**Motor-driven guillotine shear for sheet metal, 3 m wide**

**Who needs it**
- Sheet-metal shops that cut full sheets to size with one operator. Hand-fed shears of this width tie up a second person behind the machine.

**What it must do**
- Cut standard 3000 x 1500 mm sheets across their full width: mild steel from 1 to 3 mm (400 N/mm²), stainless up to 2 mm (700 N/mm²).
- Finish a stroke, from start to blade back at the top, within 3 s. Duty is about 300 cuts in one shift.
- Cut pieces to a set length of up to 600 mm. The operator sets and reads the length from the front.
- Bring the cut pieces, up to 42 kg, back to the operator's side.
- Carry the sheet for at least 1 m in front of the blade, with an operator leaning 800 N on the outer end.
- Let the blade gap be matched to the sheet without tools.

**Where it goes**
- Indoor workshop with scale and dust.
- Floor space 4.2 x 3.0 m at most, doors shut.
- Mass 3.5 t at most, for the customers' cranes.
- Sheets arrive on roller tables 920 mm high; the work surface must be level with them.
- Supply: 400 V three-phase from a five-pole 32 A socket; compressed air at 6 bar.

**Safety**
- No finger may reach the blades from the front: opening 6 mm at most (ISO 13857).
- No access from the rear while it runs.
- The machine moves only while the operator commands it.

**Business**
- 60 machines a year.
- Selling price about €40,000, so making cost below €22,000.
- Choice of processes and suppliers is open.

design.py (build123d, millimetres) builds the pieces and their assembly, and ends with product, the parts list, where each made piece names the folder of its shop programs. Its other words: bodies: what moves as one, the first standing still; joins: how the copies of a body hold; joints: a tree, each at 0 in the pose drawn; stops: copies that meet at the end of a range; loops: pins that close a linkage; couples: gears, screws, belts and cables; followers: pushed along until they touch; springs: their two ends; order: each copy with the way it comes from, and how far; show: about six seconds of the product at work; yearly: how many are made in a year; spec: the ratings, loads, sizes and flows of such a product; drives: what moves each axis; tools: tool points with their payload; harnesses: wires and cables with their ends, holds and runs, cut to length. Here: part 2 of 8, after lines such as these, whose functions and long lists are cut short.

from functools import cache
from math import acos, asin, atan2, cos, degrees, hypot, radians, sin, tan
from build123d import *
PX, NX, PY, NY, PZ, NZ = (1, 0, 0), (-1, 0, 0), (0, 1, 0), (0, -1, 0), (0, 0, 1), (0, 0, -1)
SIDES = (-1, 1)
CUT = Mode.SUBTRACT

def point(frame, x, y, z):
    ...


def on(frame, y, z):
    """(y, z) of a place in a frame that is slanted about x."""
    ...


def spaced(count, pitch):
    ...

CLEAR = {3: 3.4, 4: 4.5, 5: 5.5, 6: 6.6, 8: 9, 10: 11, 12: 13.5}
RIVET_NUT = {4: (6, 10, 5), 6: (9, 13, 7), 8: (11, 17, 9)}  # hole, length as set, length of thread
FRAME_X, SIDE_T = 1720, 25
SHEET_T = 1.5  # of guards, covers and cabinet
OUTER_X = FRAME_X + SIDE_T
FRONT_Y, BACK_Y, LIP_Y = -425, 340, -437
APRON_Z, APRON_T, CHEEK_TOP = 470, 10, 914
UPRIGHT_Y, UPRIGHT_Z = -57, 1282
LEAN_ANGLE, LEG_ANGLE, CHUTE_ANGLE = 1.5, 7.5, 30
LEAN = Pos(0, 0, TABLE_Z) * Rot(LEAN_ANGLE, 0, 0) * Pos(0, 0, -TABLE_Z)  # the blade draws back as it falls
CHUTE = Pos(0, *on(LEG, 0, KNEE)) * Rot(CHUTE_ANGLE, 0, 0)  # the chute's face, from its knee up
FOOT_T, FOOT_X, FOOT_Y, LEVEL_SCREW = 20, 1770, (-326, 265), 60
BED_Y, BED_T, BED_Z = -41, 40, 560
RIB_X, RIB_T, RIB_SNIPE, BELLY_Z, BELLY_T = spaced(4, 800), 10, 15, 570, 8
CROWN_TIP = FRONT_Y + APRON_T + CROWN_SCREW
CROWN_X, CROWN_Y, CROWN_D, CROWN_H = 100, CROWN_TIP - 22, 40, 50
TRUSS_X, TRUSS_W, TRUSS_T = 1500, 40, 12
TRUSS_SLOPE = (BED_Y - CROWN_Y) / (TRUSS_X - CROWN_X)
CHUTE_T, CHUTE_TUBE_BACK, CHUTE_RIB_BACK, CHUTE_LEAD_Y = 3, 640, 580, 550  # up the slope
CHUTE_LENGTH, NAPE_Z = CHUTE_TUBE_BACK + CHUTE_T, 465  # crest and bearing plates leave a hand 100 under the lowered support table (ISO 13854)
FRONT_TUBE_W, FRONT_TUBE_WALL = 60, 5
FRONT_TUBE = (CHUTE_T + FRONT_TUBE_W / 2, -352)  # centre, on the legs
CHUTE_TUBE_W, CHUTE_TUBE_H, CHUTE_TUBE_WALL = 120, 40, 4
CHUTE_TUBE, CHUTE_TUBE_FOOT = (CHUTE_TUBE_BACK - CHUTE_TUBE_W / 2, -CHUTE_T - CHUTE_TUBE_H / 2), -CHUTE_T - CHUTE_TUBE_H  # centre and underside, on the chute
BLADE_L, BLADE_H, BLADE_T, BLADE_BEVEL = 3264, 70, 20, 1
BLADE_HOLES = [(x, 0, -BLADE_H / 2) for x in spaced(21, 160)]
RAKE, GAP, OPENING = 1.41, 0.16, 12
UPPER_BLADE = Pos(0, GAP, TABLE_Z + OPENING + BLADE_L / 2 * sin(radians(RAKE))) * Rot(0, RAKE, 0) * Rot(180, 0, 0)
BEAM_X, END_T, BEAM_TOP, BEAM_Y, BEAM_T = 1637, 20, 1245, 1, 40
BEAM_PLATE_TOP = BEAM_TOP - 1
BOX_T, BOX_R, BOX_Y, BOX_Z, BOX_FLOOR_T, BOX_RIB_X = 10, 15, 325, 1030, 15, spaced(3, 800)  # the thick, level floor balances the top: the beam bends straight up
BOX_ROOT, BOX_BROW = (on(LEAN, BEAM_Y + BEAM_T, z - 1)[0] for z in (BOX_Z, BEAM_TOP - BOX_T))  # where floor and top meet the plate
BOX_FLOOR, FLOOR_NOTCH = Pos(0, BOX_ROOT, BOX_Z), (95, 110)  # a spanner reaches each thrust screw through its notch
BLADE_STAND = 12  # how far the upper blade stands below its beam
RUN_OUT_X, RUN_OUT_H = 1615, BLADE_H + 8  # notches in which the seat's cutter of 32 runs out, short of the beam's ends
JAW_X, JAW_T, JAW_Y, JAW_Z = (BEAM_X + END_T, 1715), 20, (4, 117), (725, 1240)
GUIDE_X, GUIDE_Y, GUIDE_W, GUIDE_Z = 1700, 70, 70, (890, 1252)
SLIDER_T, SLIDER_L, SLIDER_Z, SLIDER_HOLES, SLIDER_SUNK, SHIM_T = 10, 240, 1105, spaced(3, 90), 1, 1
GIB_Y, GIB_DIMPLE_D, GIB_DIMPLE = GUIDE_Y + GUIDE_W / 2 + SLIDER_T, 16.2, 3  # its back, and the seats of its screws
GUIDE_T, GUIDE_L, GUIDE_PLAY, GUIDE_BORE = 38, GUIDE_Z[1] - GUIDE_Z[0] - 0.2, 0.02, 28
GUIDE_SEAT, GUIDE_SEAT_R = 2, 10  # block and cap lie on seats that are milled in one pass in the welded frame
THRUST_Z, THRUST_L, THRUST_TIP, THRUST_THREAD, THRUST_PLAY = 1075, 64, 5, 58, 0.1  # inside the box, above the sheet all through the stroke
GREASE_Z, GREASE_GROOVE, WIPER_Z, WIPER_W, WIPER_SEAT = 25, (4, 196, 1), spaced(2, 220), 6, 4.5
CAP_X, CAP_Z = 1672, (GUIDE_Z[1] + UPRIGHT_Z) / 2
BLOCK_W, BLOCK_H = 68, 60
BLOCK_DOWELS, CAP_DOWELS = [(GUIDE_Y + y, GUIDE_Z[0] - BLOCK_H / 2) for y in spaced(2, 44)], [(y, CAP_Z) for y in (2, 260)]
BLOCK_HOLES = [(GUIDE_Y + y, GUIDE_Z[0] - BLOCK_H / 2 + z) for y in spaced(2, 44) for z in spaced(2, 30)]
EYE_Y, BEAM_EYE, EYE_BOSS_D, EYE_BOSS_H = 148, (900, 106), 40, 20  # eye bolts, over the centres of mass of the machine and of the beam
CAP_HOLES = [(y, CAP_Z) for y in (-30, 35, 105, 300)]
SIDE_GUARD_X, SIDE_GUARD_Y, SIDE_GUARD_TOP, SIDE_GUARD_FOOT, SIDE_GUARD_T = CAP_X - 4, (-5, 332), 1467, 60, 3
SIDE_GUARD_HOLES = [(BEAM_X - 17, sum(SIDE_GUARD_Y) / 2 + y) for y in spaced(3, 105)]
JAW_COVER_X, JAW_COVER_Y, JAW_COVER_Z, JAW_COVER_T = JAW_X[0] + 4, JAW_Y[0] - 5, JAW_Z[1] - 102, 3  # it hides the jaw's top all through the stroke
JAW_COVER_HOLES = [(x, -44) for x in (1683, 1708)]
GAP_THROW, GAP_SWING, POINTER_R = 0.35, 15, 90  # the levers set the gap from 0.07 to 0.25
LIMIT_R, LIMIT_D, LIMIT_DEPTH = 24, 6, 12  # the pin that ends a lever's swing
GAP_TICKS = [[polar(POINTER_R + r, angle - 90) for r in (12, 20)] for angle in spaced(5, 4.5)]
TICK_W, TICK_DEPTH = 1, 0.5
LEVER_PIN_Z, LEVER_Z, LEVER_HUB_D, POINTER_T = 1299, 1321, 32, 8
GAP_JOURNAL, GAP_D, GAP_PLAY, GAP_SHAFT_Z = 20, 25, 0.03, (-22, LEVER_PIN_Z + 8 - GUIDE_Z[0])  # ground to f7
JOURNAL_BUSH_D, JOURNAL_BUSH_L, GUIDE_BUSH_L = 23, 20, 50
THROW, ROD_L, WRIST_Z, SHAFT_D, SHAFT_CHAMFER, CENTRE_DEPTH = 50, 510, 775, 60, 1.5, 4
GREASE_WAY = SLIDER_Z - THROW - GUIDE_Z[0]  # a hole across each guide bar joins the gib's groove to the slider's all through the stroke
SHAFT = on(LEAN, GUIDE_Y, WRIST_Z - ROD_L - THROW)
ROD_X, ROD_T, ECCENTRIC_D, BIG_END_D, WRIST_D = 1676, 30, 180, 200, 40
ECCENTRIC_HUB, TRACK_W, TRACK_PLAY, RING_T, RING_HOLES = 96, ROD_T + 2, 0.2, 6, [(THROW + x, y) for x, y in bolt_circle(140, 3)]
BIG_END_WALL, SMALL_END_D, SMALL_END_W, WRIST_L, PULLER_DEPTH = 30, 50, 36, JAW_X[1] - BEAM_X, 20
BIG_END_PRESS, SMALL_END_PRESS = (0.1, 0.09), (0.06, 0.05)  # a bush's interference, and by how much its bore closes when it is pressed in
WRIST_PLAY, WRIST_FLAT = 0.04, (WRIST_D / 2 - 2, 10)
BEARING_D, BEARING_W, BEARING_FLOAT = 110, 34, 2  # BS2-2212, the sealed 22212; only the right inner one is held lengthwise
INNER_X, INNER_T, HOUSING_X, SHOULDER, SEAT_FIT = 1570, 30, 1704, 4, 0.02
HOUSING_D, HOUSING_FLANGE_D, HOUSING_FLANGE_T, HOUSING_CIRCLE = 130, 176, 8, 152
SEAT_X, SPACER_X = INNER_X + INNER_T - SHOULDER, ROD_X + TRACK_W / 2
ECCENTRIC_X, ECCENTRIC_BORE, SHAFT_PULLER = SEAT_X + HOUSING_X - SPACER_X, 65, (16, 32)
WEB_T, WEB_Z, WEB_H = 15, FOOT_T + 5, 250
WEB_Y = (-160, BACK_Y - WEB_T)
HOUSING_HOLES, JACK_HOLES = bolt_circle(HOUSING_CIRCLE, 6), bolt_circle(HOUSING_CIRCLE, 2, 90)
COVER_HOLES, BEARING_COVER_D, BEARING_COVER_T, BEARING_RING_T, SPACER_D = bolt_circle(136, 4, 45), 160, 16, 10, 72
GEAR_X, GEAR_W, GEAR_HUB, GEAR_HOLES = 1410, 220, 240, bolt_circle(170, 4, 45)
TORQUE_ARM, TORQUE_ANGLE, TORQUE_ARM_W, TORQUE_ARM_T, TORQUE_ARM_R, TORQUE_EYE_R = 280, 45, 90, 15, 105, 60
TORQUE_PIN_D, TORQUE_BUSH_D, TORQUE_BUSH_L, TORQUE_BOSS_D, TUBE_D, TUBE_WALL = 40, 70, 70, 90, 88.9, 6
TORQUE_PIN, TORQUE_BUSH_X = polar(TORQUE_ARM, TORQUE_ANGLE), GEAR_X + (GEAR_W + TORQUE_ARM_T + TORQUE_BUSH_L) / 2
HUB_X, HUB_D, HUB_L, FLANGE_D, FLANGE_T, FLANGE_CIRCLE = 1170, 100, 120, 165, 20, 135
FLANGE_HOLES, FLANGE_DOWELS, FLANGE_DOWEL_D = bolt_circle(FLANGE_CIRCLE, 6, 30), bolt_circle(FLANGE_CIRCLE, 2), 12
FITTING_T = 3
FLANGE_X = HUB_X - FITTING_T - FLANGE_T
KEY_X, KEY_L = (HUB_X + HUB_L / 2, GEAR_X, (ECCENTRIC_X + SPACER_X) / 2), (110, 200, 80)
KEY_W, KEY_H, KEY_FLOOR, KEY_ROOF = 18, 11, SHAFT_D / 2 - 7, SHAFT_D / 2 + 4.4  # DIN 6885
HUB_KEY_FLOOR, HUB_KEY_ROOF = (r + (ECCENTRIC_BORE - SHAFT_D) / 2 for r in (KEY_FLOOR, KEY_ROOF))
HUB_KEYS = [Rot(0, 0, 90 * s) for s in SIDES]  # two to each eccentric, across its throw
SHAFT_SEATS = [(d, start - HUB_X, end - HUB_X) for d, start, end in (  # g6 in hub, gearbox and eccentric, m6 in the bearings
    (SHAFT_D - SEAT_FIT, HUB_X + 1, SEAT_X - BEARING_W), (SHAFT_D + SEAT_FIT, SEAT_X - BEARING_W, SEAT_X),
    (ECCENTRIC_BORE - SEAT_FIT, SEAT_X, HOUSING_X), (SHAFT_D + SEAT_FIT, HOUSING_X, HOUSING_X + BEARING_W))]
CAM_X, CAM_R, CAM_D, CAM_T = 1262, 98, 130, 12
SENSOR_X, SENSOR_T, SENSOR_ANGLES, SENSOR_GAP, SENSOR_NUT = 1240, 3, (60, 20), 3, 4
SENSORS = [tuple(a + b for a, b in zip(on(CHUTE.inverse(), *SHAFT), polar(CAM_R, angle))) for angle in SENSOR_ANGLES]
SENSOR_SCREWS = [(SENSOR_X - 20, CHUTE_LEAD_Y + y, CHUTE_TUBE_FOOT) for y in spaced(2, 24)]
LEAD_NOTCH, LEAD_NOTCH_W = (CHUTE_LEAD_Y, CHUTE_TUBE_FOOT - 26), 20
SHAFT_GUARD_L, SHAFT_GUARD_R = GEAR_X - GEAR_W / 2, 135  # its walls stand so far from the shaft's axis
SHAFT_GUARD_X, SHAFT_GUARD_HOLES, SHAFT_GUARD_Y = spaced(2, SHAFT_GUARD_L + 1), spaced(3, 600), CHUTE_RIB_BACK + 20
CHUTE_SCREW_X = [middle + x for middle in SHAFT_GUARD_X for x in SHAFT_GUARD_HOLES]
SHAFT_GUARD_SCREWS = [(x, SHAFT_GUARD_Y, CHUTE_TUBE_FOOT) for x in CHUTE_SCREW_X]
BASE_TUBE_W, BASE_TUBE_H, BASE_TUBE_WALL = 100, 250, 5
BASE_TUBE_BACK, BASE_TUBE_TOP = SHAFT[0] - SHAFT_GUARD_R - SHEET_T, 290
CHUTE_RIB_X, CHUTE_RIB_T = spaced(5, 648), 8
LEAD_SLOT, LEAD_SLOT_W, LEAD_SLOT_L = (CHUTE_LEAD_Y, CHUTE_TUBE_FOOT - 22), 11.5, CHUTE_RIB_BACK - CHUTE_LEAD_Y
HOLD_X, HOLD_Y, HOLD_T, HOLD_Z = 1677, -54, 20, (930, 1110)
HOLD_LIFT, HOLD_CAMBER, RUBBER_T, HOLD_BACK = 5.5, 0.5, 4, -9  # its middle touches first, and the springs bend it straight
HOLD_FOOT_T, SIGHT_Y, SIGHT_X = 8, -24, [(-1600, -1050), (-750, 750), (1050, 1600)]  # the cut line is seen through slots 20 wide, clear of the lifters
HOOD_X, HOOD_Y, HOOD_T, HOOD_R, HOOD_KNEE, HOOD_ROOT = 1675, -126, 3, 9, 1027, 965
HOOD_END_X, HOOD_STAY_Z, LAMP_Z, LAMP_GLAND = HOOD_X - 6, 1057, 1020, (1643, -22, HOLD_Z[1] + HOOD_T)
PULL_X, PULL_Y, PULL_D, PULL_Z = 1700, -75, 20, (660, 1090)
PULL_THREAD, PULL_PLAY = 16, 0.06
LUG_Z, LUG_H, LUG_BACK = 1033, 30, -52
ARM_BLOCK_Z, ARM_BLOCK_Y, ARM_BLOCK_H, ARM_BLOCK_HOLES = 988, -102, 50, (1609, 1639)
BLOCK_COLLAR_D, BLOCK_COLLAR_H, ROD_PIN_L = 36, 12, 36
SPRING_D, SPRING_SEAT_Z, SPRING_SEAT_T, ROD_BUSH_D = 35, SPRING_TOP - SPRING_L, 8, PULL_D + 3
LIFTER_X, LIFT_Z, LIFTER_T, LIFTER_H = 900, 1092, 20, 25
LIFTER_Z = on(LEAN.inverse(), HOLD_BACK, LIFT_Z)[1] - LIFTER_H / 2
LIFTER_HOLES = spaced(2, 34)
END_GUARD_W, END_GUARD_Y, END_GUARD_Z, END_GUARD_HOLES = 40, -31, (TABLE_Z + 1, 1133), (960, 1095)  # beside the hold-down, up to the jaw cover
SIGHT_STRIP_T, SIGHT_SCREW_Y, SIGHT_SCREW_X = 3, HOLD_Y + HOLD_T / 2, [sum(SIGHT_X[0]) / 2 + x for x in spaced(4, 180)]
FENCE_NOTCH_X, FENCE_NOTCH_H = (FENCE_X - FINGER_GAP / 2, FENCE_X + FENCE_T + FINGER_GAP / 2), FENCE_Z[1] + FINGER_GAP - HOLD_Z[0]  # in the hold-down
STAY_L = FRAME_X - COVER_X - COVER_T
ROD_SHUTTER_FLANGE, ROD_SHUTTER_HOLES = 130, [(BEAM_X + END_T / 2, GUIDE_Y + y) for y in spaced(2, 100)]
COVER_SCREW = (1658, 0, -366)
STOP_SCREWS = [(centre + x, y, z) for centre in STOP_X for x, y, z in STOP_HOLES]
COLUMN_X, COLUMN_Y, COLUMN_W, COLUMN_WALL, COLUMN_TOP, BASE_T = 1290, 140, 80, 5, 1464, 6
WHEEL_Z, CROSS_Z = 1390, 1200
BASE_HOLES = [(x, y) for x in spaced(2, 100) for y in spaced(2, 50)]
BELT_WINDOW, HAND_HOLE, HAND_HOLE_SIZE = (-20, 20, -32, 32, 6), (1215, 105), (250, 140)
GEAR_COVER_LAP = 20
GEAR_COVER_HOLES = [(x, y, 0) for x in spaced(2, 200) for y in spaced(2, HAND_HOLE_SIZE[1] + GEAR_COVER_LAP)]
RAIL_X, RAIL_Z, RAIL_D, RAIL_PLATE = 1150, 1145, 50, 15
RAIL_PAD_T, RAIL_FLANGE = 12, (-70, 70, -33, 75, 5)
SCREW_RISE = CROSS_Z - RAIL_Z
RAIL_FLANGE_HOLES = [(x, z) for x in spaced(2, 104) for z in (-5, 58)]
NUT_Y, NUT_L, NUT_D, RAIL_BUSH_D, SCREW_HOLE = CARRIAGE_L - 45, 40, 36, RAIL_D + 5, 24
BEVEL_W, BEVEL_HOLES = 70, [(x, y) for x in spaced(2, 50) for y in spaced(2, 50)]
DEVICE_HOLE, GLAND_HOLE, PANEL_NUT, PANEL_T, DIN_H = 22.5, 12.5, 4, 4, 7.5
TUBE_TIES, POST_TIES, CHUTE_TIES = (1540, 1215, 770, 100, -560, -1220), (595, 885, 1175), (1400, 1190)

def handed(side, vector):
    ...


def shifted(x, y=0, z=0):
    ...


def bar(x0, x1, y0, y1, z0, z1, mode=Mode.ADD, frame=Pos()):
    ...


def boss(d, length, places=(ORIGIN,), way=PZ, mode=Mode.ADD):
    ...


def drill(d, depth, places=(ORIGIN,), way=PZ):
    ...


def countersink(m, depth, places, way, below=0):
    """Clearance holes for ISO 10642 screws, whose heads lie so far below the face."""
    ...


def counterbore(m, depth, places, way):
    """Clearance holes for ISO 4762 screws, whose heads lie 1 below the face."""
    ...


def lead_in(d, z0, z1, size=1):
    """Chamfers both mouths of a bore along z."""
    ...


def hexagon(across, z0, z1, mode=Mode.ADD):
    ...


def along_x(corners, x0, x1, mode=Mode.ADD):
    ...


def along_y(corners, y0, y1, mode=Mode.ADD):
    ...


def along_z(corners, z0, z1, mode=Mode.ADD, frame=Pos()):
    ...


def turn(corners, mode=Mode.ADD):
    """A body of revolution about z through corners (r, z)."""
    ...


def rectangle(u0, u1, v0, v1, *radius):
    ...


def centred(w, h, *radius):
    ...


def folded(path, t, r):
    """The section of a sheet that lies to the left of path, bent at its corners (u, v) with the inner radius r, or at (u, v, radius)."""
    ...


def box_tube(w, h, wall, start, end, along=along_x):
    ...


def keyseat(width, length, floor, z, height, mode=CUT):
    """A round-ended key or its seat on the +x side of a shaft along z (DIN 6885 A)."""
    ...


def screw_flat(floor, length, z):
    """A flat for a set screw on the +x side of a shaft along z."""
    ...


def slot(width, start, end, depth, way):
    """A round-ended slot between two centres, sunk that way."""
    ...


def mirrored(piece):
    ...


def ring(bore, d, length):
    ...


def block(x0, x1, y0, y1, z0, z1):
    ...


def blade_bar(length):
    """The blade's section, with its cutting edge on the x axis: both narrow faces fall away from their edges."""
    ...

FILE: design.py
def make_table_floor():
    """Closes the table to a box, so that the cut's thrust doesn't twist the blades apart"""
    front, reach, hand = FRONT_Y + APRON_T, FRAME_X - 160, BED_Y - 150  # a hand reaches the spring nuts at each end
    with BuildPart() as p:
        along_z([(-FRAME_X, front), (FRAME_X, front), (FRAME_X, hand), (reach, hand, 30), (reach, BED_Y), (-reach, BED_Y), (-reach, hand, 30), (-FRAME_X, hand)], 0, BELLY_T)
        for x in RIB_X:  # for slot welds to the ribs
            for y in spaced(3, 120):
                slot(BELLY_T, (x, (front + BED_Y) / 2 + y - 30, 0), (x, (front + BED_Y) / 2 + y + 30, 0), BELLY_T, PZ)
    return p.part


def make_crown_boss():
    """Its screw pushes the middle of the bed against the pull of the two ties, and so evens out the blade gap"""
    with BuildPart() as p:
        Box(2 * CROWN_X, CROWN_D, CROWN_H)
        drill(16, CROWN_D, [(0, -CROWN_D / 2, 0)], PY)
    return p.part


def make_crown_tie():
    half, reach = TRUSS_W / 2, BED_Y - CROWN_Y
    with BuildPart() as p:
        along_z([(CROWN_X, -half), (TRUSS_X + half / TRUSS_SLOPE, reach), (TRUSS_X - half / TRUSS_SLOPE, reach), (CROWN_X, half)], -TRUSS_T / 2, TRUSS_T / 2)
        bar(TRUSS_X + 50, FRAME_X, 0, reach, -TRUSS_T, TRUSS_T, CUT)
    return p.part


def make_crown_strut():
    with BuildPart() as p:
        boss(30, BED_Y - CROWN_TIP)
    return p.part


def make_front_tube():
    with BuildPart() as p:
        box_tube(FRONT_TUBE_W, FRONT_TUBE_W, FRONT_TUBE_WALL, -FRAME_X, FRAME_X)
        drill(RIVET_NUT[8][0], FRONT_TUBE_WALL, [(x, -FRONT_TUBE_W / 2, z - FRONT_TUBE[1]) for x, _, z in STOP_SCREWS], PY)
        drill(RIVET_NUT[6][0], FRONT_TUBE_WALL, [(s * COVER_SCREW[0], -FRONT_TUBE_W / 2, COVER_SCREW[2] - FRONT_TUBE[1]) for s in SIDES], PY)
    return p.part


def make_chute_tube():
    with BuildPart() as p:
        box_tube(CHUTE_TUBE_W, CHUTE_TUBE_H, CHUTE_TUBE_WALL, -INNER_X, INNER_X)
        drill(RIVET_NUT[6][0], CHUTE_TUBE_WALL, [(x, CHUTE_TUBE_W / 2, 0) for x in CHUTE_SCREW_X], NY)
        drill(RIVET_NUT[6][0], CHUTE_TUBE_WALL, [(x, y - CHUTE_TUBE[0], -CHUTE_TUBE_H / 2) for x, y, _ in SENSOR_SCREWS + SHAFT_GUARD_SCREWS])
        drill(4, CHUTE_TUBE_WALL, [(x, CHUTE_LEAD_Y - CHUTE_TUBE[0], -CHUTE_TUBE_H / 2) for x in CHUTE_TIES])
    return p.part


def make_base_tube():
    """Holds both bearing plates upright against the pull of the rods, and closes the shaft guard's front"""
    with BuildPart() as p:
        box_tube(BASE_TUBE_W, BASE_TUBE_H, BASE_TUBE_WALL, -INNER_X, INNER_X)
    return p.part


def make_chute_rib():
    """Carries the chute where the cut piece lands. The outer two close the shaft guard's ends round the gearboxes"""
    front, back = CHUTE_TUBE_BACK - CHUTE_TUBE_W, CHUTE_RIB_BACK
    toe, tail = on(CHUTE, back / 2, -CHUTE_T), on(CHUTE, back, -220)
    with BuildPart() as p:
        along_x([(BASE_TUBE_BACK, tail[1]), (BASE_TUBE_BACK, BASE_TUBE_TOP), (toe[0], BASE_TUBE_TOP), toe,
                 on(CHUTE, front, -CHUTE_T), on(CHUTE, front, CHUTE_TUBE_FOOT), on(CHUTE, back, CHUTE_TUBE_FOOT), tail], -CHUTE_RIB_T / 2, CHUTE_RIB_T / 2)
        along_x(rectangle(SHAFT[0] - SHAFT_GUARD_R, BACK_Y, 0, SHAFT[1] + SHAFT_GUARD_R, 130), -CHUTE_RIB_T / 2, CHUTE_RIB_T / 2, CUT)
        bar(-CHUTE_RIB_T, CHUTE_RIB_T, 0, TORQUE_ARM, 0, TORQUE_ARM_W / 2 + 5, CUT, Pos(0, *SHAFT) * Rot(TORQUE_ANGLE, 0, 0))  # the torque arm passes when its gearmotor is fitted
        slot(LEAD_SLOT_W, *[point(CHUTE * Pos(0, y, 0), -CHUTE_RIB_T / 2, *LEAD_SLOT) for y in (0, LEAD_SLOT_L)], CHUTE_RIB_T, PX)
    return p.part


@cache
def make_left_bearing_plate():
    def from_shaft(y, z):
        return y - SHAFT[0], z - SHAFT[1]
    crest, slope = on(CHUTE, CHUTE_LENGTH, -CHUTE_T), tan(radians(CHUTE_ANGLE))
    brow = crest[1] - (crest[0] - WEB_Y[0]) * slope
    with BuildPart() as p:
        along_x([from_shaft(*corner) for corner in ((WEB_Y[0], FOOT_T), (BACK_Y, FOOT_T), (BACK_Y, NAPE_Z), crest, (WEB_Y[0], brow))], -INNER_T / 2, INNER_T / 2)
        drill(BEARING_D, INNER_T, [(-INNER_T / 2, 0, 0)], PX)  # seat of the inner bearing BS2-2212, H7
        drill(TORQUE_PIN_D, INNER_T, [(-INNER_T / 2, *TORQUE_PIN)], PX)
    return p.part


def make_right_bearing_plate():
    """Its bearing is clamped between a cover and a ring, and holds the whole crank lengthwise"""
    with BuildPart() as p:
        add(make_left_bearing_plate())
        drill(CLEAR[8], INNER_T, [(-INNER_T / 2, *hole) for hole in COVER_HOLES], PX)
    return p.part


def make_bearing_web():
    half = (FRAME_X - INNER_X - INNER_T) / 2
    return block(-half, half, 0, WEB_T, 0, WEB_H)


def make_torque_pin():
    r, play, shank, length, lead = TORQUE_PIN_D / 2, 0.05, 35, 110, 2
    with BuildPart() as p:
        turn([(0, 0), (r, 0), (r, shank), (r - play, shank), (r - play, length - lead), (r - lead, length), (0, length)])
    return p.part


def make_rod_lug():
    with BuildPart() as p:
        along_z([(-18, -21, 3), (42, -21, 3), (42, LUG_BACK - PULL_Y), (-18, LUG_BACK - PULL_Y)], -LUG_H / 2, LUG_H / 2)
        drill(ROD_BUSH_D, LUG_H, [(0, 0, -LUG_H / 2)])
    return p.part


def make_rod_boss():
    return ring(ROD_BUSH_D, 38, LUG_H)


def make_stay():
    with BuildPart() as p:
        boss(16, STAY_L)
        drill(6, 16, [(0, 0, STAY_L)], NZ)
    return p.part


# ---------------------------------------------------------------- drive

def keyway(length, z=0):
    """In a hub on the 60 shaft, for a key 18 x 11 (DIN 6885)."""
    drill(SHAFT_D, length, [(0, 0, z)])
    bar(0, KEY_ROOF, -KEY_W / 2, KEY_W / 2, z, z + length, CUT)
    lead_in(SHAFT_D, z, z + length)


def make_crank_shaft():
    """Its thickest seat is the eccentric's, and is the shoulder of both bearings. A puller draws it out through the side plate by the M16 in its end."""
    hub_key = key(KEY_W, KEY_H, KEY_L[2], HUB_KEY_FLOOR)
    with BuildPart() as p:
        for d, start, end in SHAFT_SEATS:
            boss(d, end - start, [(0, 0, start)])
        rims = p.edges().filter_by(GeomType.CIRCLE).sort_by(Axis.Z)
        chamfer([rims.first, rims.last], SHAFT_CHAMFER)
        with Locations(rims.first.arc_center):  # centre hole, 60 degrees
            Cone(CENTRE_DEPTH * tan(radians(30)), 0, CENTRE_DEPTH, align=(Align.CENTER, Align.CENTER, Align.MIN), mode=CUT)
        drill(*SHAFT_PULLER, [rims.last.arc_center], NZ)
        for x, length in zip(KEY_X[:2], KEY_L):
            keyseat(KEY_W, length, KEY_FLOOR, x - HUB_X, KEY_H)
        with Locations(*[Pos(0, 0, KEY_X[2] - HUB_X) * way for way in HUB_KEYS]):
            add(hub_key, mode=CUT)
    return p.part


def make_eccentric():
    """The big end runs on its hardened track, between the flange and the locating ring."""
    length = SPACER_X - ECCENTRIC_X
    with BuildPart() as p:
        boss(ECCENTRIC_HUB, length - TRACK_W)
        boss(BIG_END_D, RING_T, [(THROW, 0, length - TRACK_W)], NZ)
        boss(ECCENTRIC_D - TRACK_PLAY, TRACK_W, [(THROW, 0, length)], NZ)
        drill(ECCENTRIC_BORE, length)
        bar(-KEY_W / 2, KEY_W / 2, -HUB_KEY_ROOF, HUB_KEY_ROOF, 0, length, CUT)  # for two keys 18 x 11 (DIN 6885)
        lead_in(ECCENTRIC_BORE, 0, length)
        drill(6, 16, [(*hole, length) for hole in RING_HOLES], NZ)
    return p.part


def make_locating_ring():
    with BuildPart() as p:
        boss(BIG_END_D, RING_T, [(THROW, 0, 0)])
        drill(78, RING_T)  # the shaft passes with its keys
        countersink(6, RING_T, [(*hole, RING_T) for hole in RING_HOLES], NZ)
    return p.part


def make_pull_rod():
    with BuildPart() as p:
        along_x([(-30, 0), (-30, -80), (-45, 170 - ROD_L, 80), (-100, 83 - ROD_L), (100, 83 - ROD_L), (45, 170 - ROD_L, 80), (30, -80), (30, 0)], -ROD_T / 2, ROD_T / 2)
        boss(80, ROD_T, [(-ROD_T / 2, 0, 0)], PX)
        boss(BIG_END_D + 2 * BIG_END_WALL, ROD_T, [(-ROD_T / 2, 0, -ROD_L)], PX)
        drill(SMALL_END_D, ROD_T, [(-ROD_T / 2, 0, 0)], PX)
        drill(BIG_END_D, ROD_T, [(-ROD_T / 2, 0, -ROD_L)], PX)
        drill(6, 10, [(0, BIG_END_D / 2 + BIG_END_WALL, -ROD_L)], NY)  # for the grease nipple
        drill(5, 35, [(0, BIG_END_D / 2 + BIG_END_WALL, -ROD_L)], NY)
    return p.part


def rod_bush(bore, d, width, press, closing):
    """A bronze bush about z = 0 as it is turned, with lead-ins and a grease groove."""
    bore, r, half = bore + closing, (d + press) / 2, width / 2
    turn([(bore / 2, -half), (r - 0.5, -half), (r, 1.5 - half), (r, half - 1.5), (r - 0.5, half), (bore / 2, half)])
    lead_in(bore, -half, half, 0.5)
    drill(bore + 2 * GREASE_GROOVE[2], GREASE_GROOVE[0], [(0, 0, -GREASE_GROOVE[0] / 2)])


def make_big_end_bush():
    with BuildPart() as p:
        rod_bush(ECCENTRIC_D, BIG_END_D, TRACK_W - 1, *BIG_END_PRESS)
        drill(4, 15, [(BIG_END_D / 2 + 1, 0, 0)], NX)
    return p.part


def make_small_end_bush():
    with BuildPart() as p:
        rod_bush(WRIST_D, SMALL_END_D, SMALL_END_W, *SMALL_END_PRESS)
    return p.part


def make_wrist_pin():
    with BuildPart() as p:
        boss(WRIST_D - WRIST_PLAY, WRIST_L)
        chamfer(p.edges().filter_by(GeomType.CIRCLE), 1.5)
        screw_flat(*WRIST_FLAT, END_T / 2)
        drill(20, PULLER_DEPTH)  # M20 for a puller; the grease nipple lies in it
        drill(6, PULLER_DEPTH + 8)
        drill(5, WRIST_L / 2 + 4)
        drill(4, WRIST_D / 2, [(0, WRIST_D / 2, WRIST_L / 2)], NY)  # comes out on the unloaded side
    return p.part


def make_bearing_housing():
    """A cup that goes into the side plate from outside and lies flush with it. Its bearing floats both ways; two M8 jack it out."""
    r, bore, rim, length, floor = (HOUSING_D - SEAT_FIT) / 2, BEARING_D / 2, HOUSING_FLANGE_D / 2, OUTER_X - HOUSING_X, BEARING_W + BEARING_FLOAT
    with BuildPart() as p:
        turn([(bore + 1, -SHOULDER), (r - 1, -SHOULDER), (r, 1 - SHOULDER), (r, length - HOUSING_FLANGE_T), (rim, length - HOUSING_FLANGE_T), (rim, length),
              (0, length), (0, floor), (bore, floor), (bore, 1 - SHOULDER)])
        countersink(8, HOUSING_FLANGE_T, [(*hole, length) for hole in HOUSING_HOLES], NZ)
        drill(8, HOUSING_FLANGE_T, [(*hole, length) for hole in JACK_HOLES], NZ)
    return p.part


def make_bearing_cover():
    rim = BEARING_COVER_D / 2
    with BuildPart() as p:
        turn([(37, 0), (rim, 0), (rim, BEARING_COVER_T), (55.1, BEARING_COVER_T), (55.1, 8), (50, 8), (50, 6), (37, 6)])
        drill(CLEAR[8], BEARING_COVER_T, [(*hole, 0) for hole in COVER_HOLES])
    return p.part


def make_bearing_ring():
    rim, spigot, length = BEARING_COVER_D / 2, BEARING_D / 2 - 0.1, BEARING_RING_T + SHOULDER
    with BuildPart() as p:
        turn([(50, 0), (rim, 0), (rim, BEARING_RING_T), (spigot, BEARING_RING_T), (spigot, length), (50, length)])
        drill(8, BEARING_RING_T, [(*hole, 0) for hole in COVER_HOLES])
    return p.part


def make_bearing_spacer():
    return ring(ECCENTRIC_BORE + 0.2, SPACER_D, HOUSING_X - SPACER_X)


def make_shaft_sleeve():
    return ring(SHAFT_D + 0.2, SPACER_D, SEAT_X - BEARING_W - GEAR_X - GEAR_HUB / 2)


def make_torque_arm():
    with BuildPart() as p:
        with BuildSketch() as sketch:
            Circle(TORQUE_ARM_R)
            with Locations((TORQUE_ARM, 0)):
                Circle(TORQUE_EYE_R)
            Rectangle(TORQUE_ARM, TORQUE_ARM_W, align=(Align.MIN, Align.CENTER))
            fillet(sketch.vertices().filter_by_position(Axis.X, 0, TORQUE_ARM), 30)
        extrude(amount=TORQUE_ARM_T)
        drill(100, TORQUE_ARM_T)
        drill(TORQUE_BOSS_D + 0.3, TORQUE_ARM_T, [(TORQUE_ARM, 0, 0)])
        drill(CLEAR[12], TORQUE_ARM_T, [point(Rot(0, 0, TORQUE_ANGLE), *hole, 0) for hole in GEAR_HOLES])
    return p.part


def make_torque_boss():
    return ring(TORQUE_BUSH_D, TORQUE_BOSS_D, TORQUE_BUSH_L)


def make_coupling_hub():
    with BuildPart() as p:
        turn([(0, 0), (FLANGE_D / 2, 0), (FLANGE_D / 2, FLANGE_T), (HUB_D / 2, FLANGE_T, 3), (HUB_D / 2, HUB_L), (0, HUB_L)])
        keyway(HUB_L)
        drill(12, FLANGE_T, [(*hole, 0) for hole in FLANGE_HOLES])
        drill(FLANGE_DOWEL_D, FLANGE_T, [(*hole, 0) for hole in FLANGE_DOWELS])  # the dowels carry the torque, and keep both cranks in phase
        drill(10, 20, [(HUB_D / 2, 0, HUB_L / 2)], NX)
    return p.part


def make_torque_tube():
    return ring(TUBE_D - 2 * TUBE_WALL, TUBE_D, 2 * FLANGE_X + FLANGE_T)


def make_tube_flange():
    with BuildPart() as p:
        add(ring(70, FLANGE_D, FLANGE_T))
        drill(TUBE_D + 0.3, FLANGE_T / 2)
        drill(CLEAR[12], FLANGE_T, [(*hole, 0) for hole in FLANGE_HOLES])
        drill(FLANGE_DOWEL_D, FLANGE_T, [(*hole, 0) for hole in FLANGE_DOWELS])
    return p.part


def make_fitting_ring():
    """The torque tube goes in with room to spare; this ring's thickness is then chosen to fill it."""
    with BuildPart() as p:
        add(ring(70, FLANGE_D, FITTING_T))
        drill(CLEAR[12], FITTING_T, [(*hole, 0) for hole in FLANGE_HOLES + FLANGE_DOWELS])
    return p.part


def make_switch_cam():
    """Turned on its hub until the beam stops at the top."""
    with BuildPart() as p:
        boss(CAM_D, CAM_T)
        along_z(rectangle(0, CAM_R + 12, -15, 15, 3), 0, CAM_T)
        drill(HUB_D + 0.2, CAM_T)
        drill(6, 20, [(-CAM_D / 2, 0, CAM_T / 2)], PX)
    return p.part


def make_sensor_bracket():
    top, y = CHUTE_TUBE_FOOT, CHUTE_LEAD_Y
    with BuildPart() as p:
        along_y(folded([(SENSOR_T, -132), (SENSOR_T, 0), (-32, 0)], SENSOR_T, SENSOR_T), -85, 25)
        along_x([(-85, -77), (-85, -132), (-40, -132)], 0, SENSOR_T, CUT)
        drill(18.5, SENSOR_T, [(0, u - y, v - top) for u, v in SENSORS], PX)  # sensor M18
        bar(0, SENSOR_T, -LEAD_NOTCH_W / 2, LEAD_SLOT_L, *[LEAD_NOTCH[1] - top + z for z in spaced(2, LEAD_NOTCH_W)], CUT)  # the sensors' leads are laid in here
        drill(CLEAR[6], SENSOR_T, [(x - SENSOR_X, u - y, 0) for x, u, _ in SENSOR_SCREWS], NZ)
    return p.part


def make_shaft_guard():
    """Two hang on the chute tube, lean on the base tube, and close in the torque tube, both couplings and the cam between the gearboxes."""
    lip, top = (on(CHUTE, y, CHUTE_TUBE_FOOT) for y in (SHAFT_GUARD_Y + 12, CHUTE_RIB_BACK))
    back, front, floor = SHAFT[0] + SHAFT_GUARD_R, SHAFT[0] - SHAFT_GUARD_R, SHAFT[1] - SHAFT_GUARD_R
    knee = top[1] - (back - top[0]) / tan(radians(CHUTE_ANGLE))
    with BuildPart() as p:
        along_x(folded([lip, top, (back, knee), (back, floor), (front, floor), (front, floor + 25)], SHEET_T, SHEET_T), -SHAFT_GUARD_L / 2, SHAFT_GUARD_L / 2)
        drill(CLEAR[6], SHEET_T, [point(CHUTE, x, SHAFT_GUARD_Y, CHUTE_TUBE_FOOT) for x in SHAFT_GUARD_HOLES], -Plane(CHUTE).z_dir)
        bar(SHAFT_GUARD_L / 2 - 14, SHAFT_GUARD_L, CHUTE_LEAD_Y, CHUTE_LENGTH, *[LEAD_SLOT[1] + z for z in spaced(2, LEAD_NOTCH_W)], CUT, CHUTE)  # clears the sensor leads' grommet
    return p.part


# ---------------------------------------------------------------- blade beam and guides

def beam_plate_outline():
    """Corners (x, z): the lower edge follows the rake, and is notched at both ends."""
    def over_edge(x, height, *radius):
        return x, UPPER_BLADE.position.Z - x * tan(radians(RAKE)) + height, *radius
    left, right = ([over_edge(s * RUN_OUT_X, BLADE_STAND), over_edge(s * RUN_OUT_X, RUN_OUT_H, 6), over_edge(s * BEAM_X, RUN_OUT_H), (s * BEAM_X, BEAM_PLATE_TOP)] for s in SIDES)
    return right + left[::-1]


def make_beam_plate():
    with BuildPart() as p:
        along_y(beam_plate_outline(), BEAM_Y, BEAM_Y + BEAM_T)
        with Locations(UPPER_BLADE):
            add(blade_bar(BLADE_L), mode=CUT)
        drill(12, BEAM_Y + BEAM_T, [point(UPPER_BLADE, *hole) for hole in BLADE_HOLES], PY)
        drill(10, 25, [(s * LIFTER_X + x, BEAM_Y, LIFTER_Z) for s in SIDES for x in LIFTER_HOLES], PY)
    return p.part


def make_beam_box():
    with BuildPart() as p:
        along_x(folded([(BOX_Y, BOX_Z + BOX_FLOOR_T / 2), (BOX_Y, BEAM_TOP), (BOX_BROW, BEAM_TOP)], BOX_T, BOX_R), -BEAM_X, BEAM_X)
        along_z([(COLUMN_X + x, COLUMN_Y + y, r) for x, y, r in rectangle(*BELT_WINDOW)], BEAM_TOP - BOX_T, BEAM_TOP, CUT)
        drill(6, BOX_T, [(COLUMN_X + x, COLUMN_Y + y, BEAM_TOP) for x, y in BASE_HOLES], NZ)
        drill(6, BOX_T, [(s * x, y, BEAM_TOP) for s in SIDES for x, y in SIDE_GUARD_HOLES], NZ)
        countersink(6, BOX_T, [(s * RAIL_X + x, COLUMN_Y + y, BEAM_TOP) for s in SIDES for x, y in BEVEL_HOLES], NZ)
        drill(16, BOX_T, [handed(s, (*BEAM_EYE, BEAM_TOP)) for s in SIDES], NZ)
        drill(SCREW_HOLE, BOX_T, [(s * RAIL_X, BOX_Y, CROSS_Z) for s in SIDES], NY)
        drill(CLEAR[10], BOX_T, [(s * RAIL_X + x, BOX_Y, RAIL_Z + z) for s in SIDES for x, z in RAIL_FLANGE_HOLES], NY)
    return p.part


def make_lifting_boss():
    """Lengthens the thread in the box's top for an eye bolt M16 (DIN 580)"""
    return ring(16, EYE_BOSS_D, EYE_BOSS_H)


def make_rail_pad():
    """Milled with the blade's seat in the welded beam, so that the gauge's rail stands square"""
    with BuildPart() as p:
        along_y(rectangle(*RAIL_FLANGE), -RAIL_PAD_T, 0)
        drill(10, RAIL_PAD_T, [(x, 0, z) for x, z in RAIL_FLANGE_HOLES], NY)
        drill(SCREW_HOLE, RAIL_PAD_T, [(0, 0, SCREW_RISE)], NY)
    return p.part

def make_beam_floor():
    (reach, depth), back = FLOOR_NOTCH, BOX_Y - BOX_T - BOX_ROOT
    right = [(BEAM_X - reach, 0), (BEAM_X - reach, depth, 30), (BEAM_X, depth), (BEAM_X, back)]
    with BuildPart() as p:
        along_z(right + [(-x, *rest) for x, *rest in reversed(right)], 0, BOX_FLOOR_T)
        for place in shifted(*HAND_HOLE):  # hand holes under the gauge's gearing
            along_z(centred(*HAND_HOLE_SIZE, 20), 0, BOX_FLOOR_T, CUT, place)
            drill(5, BOX_FLOOR_T, [point(place, *hole) for hole in GEAR_COVER_HOLES])
    return p.part


def make_gear_cover():
    """Keeps scale and slivers out of the gauge's belt and gearing"""
    with BuildPart() as p:
        along_z(centred(*[size + 2 * GEAR_COVER_LAP for size in HAND_HOLE_SIZE], 10), -SHEET_T, 0)
        drill(CLEAR[5], SHEET_T, GEAR_COVER_HOLES, NZ)
    return p.part


def make_beam_rib():
    """Keeps the box square under the cut's thrust"""
    floor, roof, back = BOX_Z + BOX_FLOOR_T, BEAM_TOP - BOX_T, BOX_Y - BOX_T
    with BuildPart() as p:
        along_x([(BOX_ROOT, floor, 12), (back, floor, 12), (back, roof, 2 * BOX_R), (BOX_BROW, roof, 12)], -RIB_T / 2, RIB_T / 2)
        drill(40, RIB_T, [(-RIB_T / 2, COLUMN_Y, CROSS_Z)], PX)
    return p.part


def make_beam_end():
    level, back = LEAN.inverse(), JAW_Y[1] + JAW_T
    with BuildPart() as p:
        along_x([(BEAM_Y, JAW_Z[0]), (back, JAW_Z[0]), (back, 980, 40), on(level, BOX_Y, BOX_Z), (*on(level, BOX_Y, BEAM_TOP), 25), (BEAM_Y, BEAM_TOP)], -END_T / 2, END_T / 2)
        drill(WRIST_D, END_T, [(-END_T / 2, GUIDE_Y, WRIST_Z)], PX)
        drill(8, WRIST_Z - JAW_Z[0], [(0, GUIDE_Y, JAW_Z[0])])
        drill(5, 14, [(0, y, JAW_Z[0]) for _, y in ROD_SHUTTER_HOLES])
        drill(20, END_T, [(-END_T / 2, GUIDE_Y, THRUST_Z)], PX)  # for the thrust screw
        drill(24, END_T, [(-END_T / 2, *on(level, COLUMN_Y, CROSS_Z))], PX)  # the cross shaft goes in here
    return p.part


def jaw(m, depth):
    """One of the two plates that embrace a guide bar; y = 0 is the face toward the rear."""
    bar(JAW_X[0] - GUIDE_X, JAW_X[1] - GUIDE_X, -JAW_T, 0, JAW_Z[0] - SLIDER_Z, JAW_Z[1] - SLIDER_Z)
    drill(m, depth, [(0, 0, z) for z in SLIDER_HOLES], NY)


def make_right_front_jaw():
    with BuildPart() as p:
        jaw(6, 14)
    return p.part


def make_left_front_jaw():
    return mirrored(make_right_front_jaw())


def make_right_rear_jaw():
    with BuildPart() as p:
        jaw(16, JAW_T)
        drill(16, JAW_T, [(0, 0, GREASE_Z)], NY)  # the grease gun reaches the gib through here
    return p.part


def make_left_rear_jaw():
    return mirrored(make_right_rear_jaw())


def make_cheek():
    with BuildPart() as p:
        bar(-END_T / 2, END_T / 2, JAW_Y[0] + JAW_T - GUIDE_Y, JAW_Y[1] - GUIDE_Y, JAW_Z[0] - WRIST_Z, 45)
        drill(WRIST_D, END_T, [(-END_T / 2, 0, 0)], PX)
    return p.part


def running_face(y, way):
    """A grease groove along the face, and a seat for a felt wiper at each end."""
    width, length, depth = GREASE_GROOVE
    slot(width, (0, y, -length / 2), (0, y, length / 2), depth, way)
    for z in WIPER_Z:
        bar(-GUIDE_T, GUIDE_T, y, y + way[1] * WIPER_SEAT, z - WIPER_W / 2, z + WIPER_W / 2, CUT)


def make_felt_wiper():
    return block(-GUIDE_T / 2, GUIDE_T / 2, -WIPER_W / 2, WIPER_W / 2, 0, WIPER_SEAT + 0.5)


def make_slider():
    """Takes the cut's thrust"""
    with BuildPart() as p:
        bar(-GUIDE_T / 2, GUIDE_T / 2, -SLIDER_T, 0, -SLIDER_L / 2, SLIDER_L / 2)
        countersink(6, SLIDER_T, [(0, 0, z) for z in SLIDER_HOLES], NY, SLIDER_SUNK)
        running_face(0, NY)
    return p.part


def make_slider_shim():
    """Its thickness is chosen so that the blade gap agrees with the lever's scale: a thicker one closes the gap"""
    with BuildPart() as p:
        along_y(centred(GUIDE_T, SLIDER_L, 2), -SHIM_T, 0)
        drill(CLEAR[6], SHIM_T, [(0, 0, z) for z in SLIDER_HOLES], NY)
    return p.part


def make_thrust_screw():
    """M20; its tip runs on the guide bar's side and keeps the beam in place lengthwise"""
    with BuildPart() as p:
        turn([(0, 0), (8, 0), (8, THRUST_TIP - 2), (10, THRUST_TIP), (10, THRUST_L), (0, THRUST_L)])
        hexagon(24, THRUST_L, THRUST_L + 12)
    return p.part


def make_gib():
    with BuildPart() as p:
        bar(-GUIDE_T / 2, GUIDE_T / 2, -SLIDER_T, 0, -SLIDER_L / 2, SLIDER_L / 2)
        drill(GIB_DIMPLE_D, GIB_DIMPLE, [(0, 0, z) for z in SLIDER_HOLES], NY)
        running_face(-SLIDER_T, PY)
        drill(6, SLIDER_T, [(0, 0, GREASE_Z)], NY)
    return p.part


def make_guide_bar():
    """It bears on the gap shaft only in a bush at each end; the bore between them holds grease"""
    with BuildPart() as p:
        bar(-GUIDE_T / 2, GUIDE_T / 2, (GUIDE_PLAY - GUIDE_W) / 2, (GUIDE_W - GUIDE_PLAY) / 2, 0, GUIDE_L)
        drill(GUIDE_BORE, GUIDE_L)
        drill(5, GUIDE_W, [(0, -GUIDE_W / 2, GREASE_WAY)], PY)
    return p.part


def make_gap_shaft():
    with BuildPart() as p:
        boss(GAP_JOURNAL - GAP_PLAY, GAP_SHAFT_Z[1] - GAP_SHAFT_Z[0], [(0, 0, GAP_SHAFT_Z[0])])
        chamfer(p.edges().filter_by(GeomType.CIRCLE), 1)
        boss(GAP_D - GAP_PLAY, GUIDE_L, [(GAP_THROW, 0, 0)])
        drill(5, GAP_JOURNAL, [(-GAP_JOURNAL / 2, 0, LEVER_PIN_Z - GUIDE_Z[0])], PX)
    return p.part


def make_guide_block():
    half = FRAME_X + GUIDE_SEAT - GUIDE_X
    with BuildPart() as p:
        bar(-half, half, -BLOCK_W / 2, BLOCK_W / 2, -BLOCK_H, 0)
        drill(JOURNAL_BUSH_D, BLOCK_H, way=NZ)
        drill(8, 2 * half, [(-half, y - GUIDE_Y, z - GUIDE_Z[0]) for y, z in BLOCK_DOWELS], PX)
        drill(10, 2 * half, [(-half, y - GUIDE_Y, z - GUIDE_Z[0]) for y, z in BLOCK_HOLES], PX)
    return p.part


def make_right_cap():
    seat = FRAME_X + GUIDE_SEAT - GUIDE_X
    with BuildPart() as p:
        bar(CAP_X - GUIDE_X, seat, UPRIGHT_Y - GUIDE_Y, BACK_Y - GUIDE_Y, GUIDE_Z[1] - UPRIGHT_Z, 0)
        drill(JOURNAL_BUSH_D, UPRIGHT_Z - GUIDE_Z[1], way=NZ)
        drill(LIMIT_D, LIMIT_DEPTH + 2, [(0, -LIMIT_R, 0)], NZ)
        drill(24, UPRIGHT_Z - GUIDE_Z[1], [(0, EYE_Y - GUIDE_Y, 0)], NZ)  # for the eye bolt that lifts the machine
        drill(8, 22, [(seat, y - GUIDE_Y, z - UPRIGHT_Z) for y, z in CAP_DOWELS], NX)
        drill(10, 28, [(seat, y - GUIDE_Y, z - UPRIGHT_Z) for y, z in CAP_HOLES], NX)
        drill(6, 14, [(x - GUIDE_X, y - GUIDE_Y, GUIDE_Z[1] - UPRIGHT_Z) for x, y in JAW_COVER_HOLES])
        for start, end in GAP_TICKS:  # the blade gap's scale
            slot(TICK_W, start, end, TICK_DEPTH, NZ)
    return p.part


def make_left_cap():
    return mirrored(make_right_cap())


def make_lever_hub():
    r = LEVER_HUB_D / 2
    with BuildPart() as p:
        turn([(0, 0.2), (r, 0.2), (r, 46), (r - 2, 48), (0, 48)])
        drill(GAP_JOURNAL, 26)
        drill(5, LEVER_HUB_D, [(-r, 0, LEVER_PIN_Z - UPRIGHT_Z)], PX)
        drill(10, LEVER_HUB_D, [(0, -r, LEVER_Z - UPRIGHT_Z)], PY)
    return p.part


def make_pointer():
    flank = [(14, -11), (14, -32), (10, -50), (10, -POINTER_R - 5)]
    swing = GAP_SWING - degrees((POINTER_T - LIMIT_D) / 2 / LIMIT_R)
    with BuildPart() as p:
        along_z([*flank, (0, -POINTER_R - 14), *[(-x, y) for x, y in reversed(flank)]], 0, POINTER_T)
        with BuildSketch():  # the limit pin's slot
            with BuildLine(mode=Mode.PRIVATE):
                arc = CenterArc((0, 0), LIMIT_R, -90 - swing, 2 * swing)
            SlotArc(arc, POINTER_T)
        extrude(amount=POINTER_T, dir=PZ, mode=CUT)
        drill(LEVER_HUB_D, POINTER_T)
        drill(8, POINTER_T, [(0, -POINTER_R, 0)])
    return p.part


def make_side_guard():
    """Rides on the beam's end, and keeps the opening under the cap shut all through the stroke."""
    middle, half = sum(SIDE_GUARD_Y) / 2, (SIDE_GUARD_Y[1] - SIDE_GUARD_Y[0]) / 2
    with BuildPart() as p:
        along_y(folded([(-SIDE_GUARD_FOOT, 0), (0, 0), (0, SIDE_GUARD_TOP - BEAM_TOP)], SIDE_GUARD_T, SIDE_GUARD_T), -half, half)
        chamfer(p.edges().filter_by(Axis.X).group_by(Axis.Z)[-1], 4)
        drill(CLEAR[6], SIDE_GUARD_T, [(x - SIDE_GUARD_X, y - middle, 0) for x, y in SIDE_GUARD_HOLES])
    return p.part


@cache
def make_right_jaw_cover():
    """Hangs under the cap, and shuts the front of the gap in which the jaws rise."""
    with BuildPart() as p:
        along_x(folded([(JAW_COVER_Y, JAW_COVER_Z - GUIDE_Z[1]), (JAW_COVER_Y, 0), (UPRIGHT_Y + 3, 0)], JAW_COVER_T, JAW_COVER_T), JAW_COVER_X - GUIDE_X, FRAME_X - 1 - GUIDE_X)
        drill(CLEAR[6], JAW_COVER_T, [(x - GUIDE_X, y, 0) for x, y in JAW_COVER_HOLES], NZ)
    return p.part


def make_left_jaw_cover():
    return mirrored(make_right_jaw_cover())


def make_lifter():
    with BuildPart() as p:
        bar(-32, 32, -LIFTER_T, 0, -LIFTER_H / 2, LIFTER_H / 2)
        counterbore(10, LIFTER_T, [(x, -LIFTER_T, 0) for x in LIFTER_HOLES], PY)
    return p.part


# ---------------------------------------------------------------- hold-down

def camber(x):
    """How far the hold-down's underside lies there below that at its ends."""
    return HOLD_CAMBER * (1 - (x / HOLD_X)**2)


def cambered_bar(half, width, height, z=0, mode=Mode.ADD):
    with BuildSketch(Plane.XZ) as sketch:
        with BuildLine():
            sole = ThreePointArc(*[(x, z - camber(x)) for x in (-half, 0, half)])
            Polyline(sole @ 1, (half, z + height), (-half, z + height), sole @ 0)
        make_face()
    extrude(sketch.sketch, width, dir=PY, mode=mode)


def make_hold_down_plate():
    with BuildPart() as p:
        cambered_bar(HOLD_X, HOLD_T, HOLD_Z[1] - HOLD_Z[0])
        for s in SIDES:
            bar(*[s * x for x in FENCE_NOTCH_X], 0, HOLD_T, -1, FENCE_NOTCH_H, CUT)
        drill(10, HOLD_T, [(s * x, 0, ARM_BLOCK_Z - HOLD_Z[0]) for s in SIDES for x in ARM_BLOCK_HOLES], PY)
        drill(4, 10, [(x, SIGHT_SCREW_Y - HOLD_Y, HOLD_Z[1] - HOLD_Z[0]) for x in SIGHT_SCREW_X], NZ)
    return p.part


def make_hold_down_foot():
    """Runs on behind the fences, and closes their notches up to the fences' tops"""
    with BuildPart() as p:
        cambered_bar(HOLD_X, HOLD_BACK - HOLD_Y - HOLD_T, HOLD_FOOT_T)
    return p.part


def make_rubber_strip():
    with BuildPart() as p:
        cambered_bar(HOLD_X, HOLD_BACK - HOLD_Y, 2 * RUBBER_T)
        cambered_bar(FRAME_X, HOLD_BACK - HOLD_Y, 2 * RUBBER_T, RUBBER_T, CUT)
        for s in SIDES:
            bar(*[s * x for x in FENCE_NOTCH_X], 0, HOLD_T, -1, RUBBER_T, CUT)
    return p.part


def make_hood():
    top = HOLD_Z[1] + HOOD_T
    slope = Pos(0, HOOD_Y, HOOD_KNEE) * Rot(degrees(atan2(HOOD_ROOT - HOOD_KNEE, HOLD_Y - 2 - HOOD_Y)), 0, 0)
    with BuildPart() as p:
        along_x(folded([(HOLD_BACK, top), (HOOD_Y, top), (HOOD_Y, HOOD_KNEE), (HOLD_Y - 2, HOOD_ROOT)], HOOD_T, HOOD_R), -HOOD_X, HOOD_X)
        for s in SIDES:  # room for the hold-down blocks
            bar(s * 1593, s * HOOD_X, 17, 120, -HOOD_T, 2 * HOOD_T, CUT, slope)
        for ends in SIGHT_X:
            bar(*ends, SIGHT_Y, HOLD_BACK, HOLD_Z[1], top, CUT)
        drill(CLEAR[6], HOOD_T, [(0, HOOD_Y, HOOD_STAY_Z)], PY)
        drill(GLAND_HOLE, HOOD_T, [LAMP_GLAND], NZ)
        drill(4, HOOD_T, [(x, SIGHT_SCREW_Y, top) for x in SIGHT_SCREW_X], NZ)
    return p.part


def make_hood_end():
    depth, height = HOLD_Y - HOOD_Y - HOOD_T, 75
    with BuildPart() as p:
        along_x([(0, 0), (-depth, 0, HOOD_R), (-depth, -height), (0, -height)], -HOOD_T / 2, HOOD_T / 2)
    return p.part


def make_lift_lug():
    return block(-30, 30, 0, HOLD_BACK - HOLD_Y - HOLD_T, 0, HOLD_Z[1] - LIFT_Z)


def make_hold_down_block():
    front, back = ARM_BLOCK_Y - PULL_Y, HOLD_Y - PULL_Y
    inner, outer = -105, 19
    with BuildPart() as p:
        along_z([(inner, front), (outer, front, 3), (outer, back), (inner, back)], -ARM_BLOCK_H / 2, ARM_BLOCK_H / 2)
        drill(PULL_D, ARM_BLOCK_H, [(0, 0, -ARM_BLOCK_H / 2)])
        drill(8, 2 * outer, [(outer, 0, 0)], NX)
        counterbore(10, back - front, [(x - PULL_X, front, 0) for x in ARM_BLOCK_HOLES], PY)
    return p.part


def make_block_collar():
    """Lengthens the rod's seat in the block."""
    return ring(PULL_D, BLOCK_COLLAR_D, BLOCK_COLLAR_H)


def make_hold_down_rod():
    """One locknut, which a socket reaches from below, draws the spring's seat up to the shoulder at its foot."""
    length, shoulder, r, stud = PULL_Z[1] - PULL_Z[0], SPRING_SEAT_Z - PULL_Z[0], (PULL_D - PULL_PLAY) / 2, PULL_THREAD / 2
    with BuildPart() as p:
        turn([(0, 0), (stud - 1.5, 0), (stud, 1.5), (stud, shoulder), (r, shoulder), (r, length - 1.5), (PULL_D / 2 - 1.5, length), (0, length)])
        drill(8, PULL_D, [(-PULL_D / 2, 0, ARM_BLOCK_Z - PULL_Z[0])], PX)
    return p.part


def make_spring_seat():
    return ring(PULL_THREAD + 0.5, SPRING_D, SPRING_SEAT_T)


def make_sight_strip():
    """Clear; closes the sight slot over the blade's high end"""
    (start, end), top = SIGHT_X[0], HOLD_Z[1] + HOOD_T
    with BuildPart() as p:
        bar(start - 15, end + 15, HOLD_Y, HOLD_BACK, top, top + SIGHT_STRIP_T)
        drill(CLEAR[4], SIGHT_STRIP_T, [(x, SIGHT_SCREW_Y, top) for x in SIGHT_SCREW_X])
    return p.part


def make_end_guard():
    """Fills the room between the hold-down's end and the side plate"""
    with BuildPart() as p:
        bar(-END_GUARD_W, 0, *spaced(2, END_GUARD_W), *END_GUARD_Z)
        drill(8, 20, [(0, 0, z) for z in END_GUARD_HOLES], NX)
    return p.part
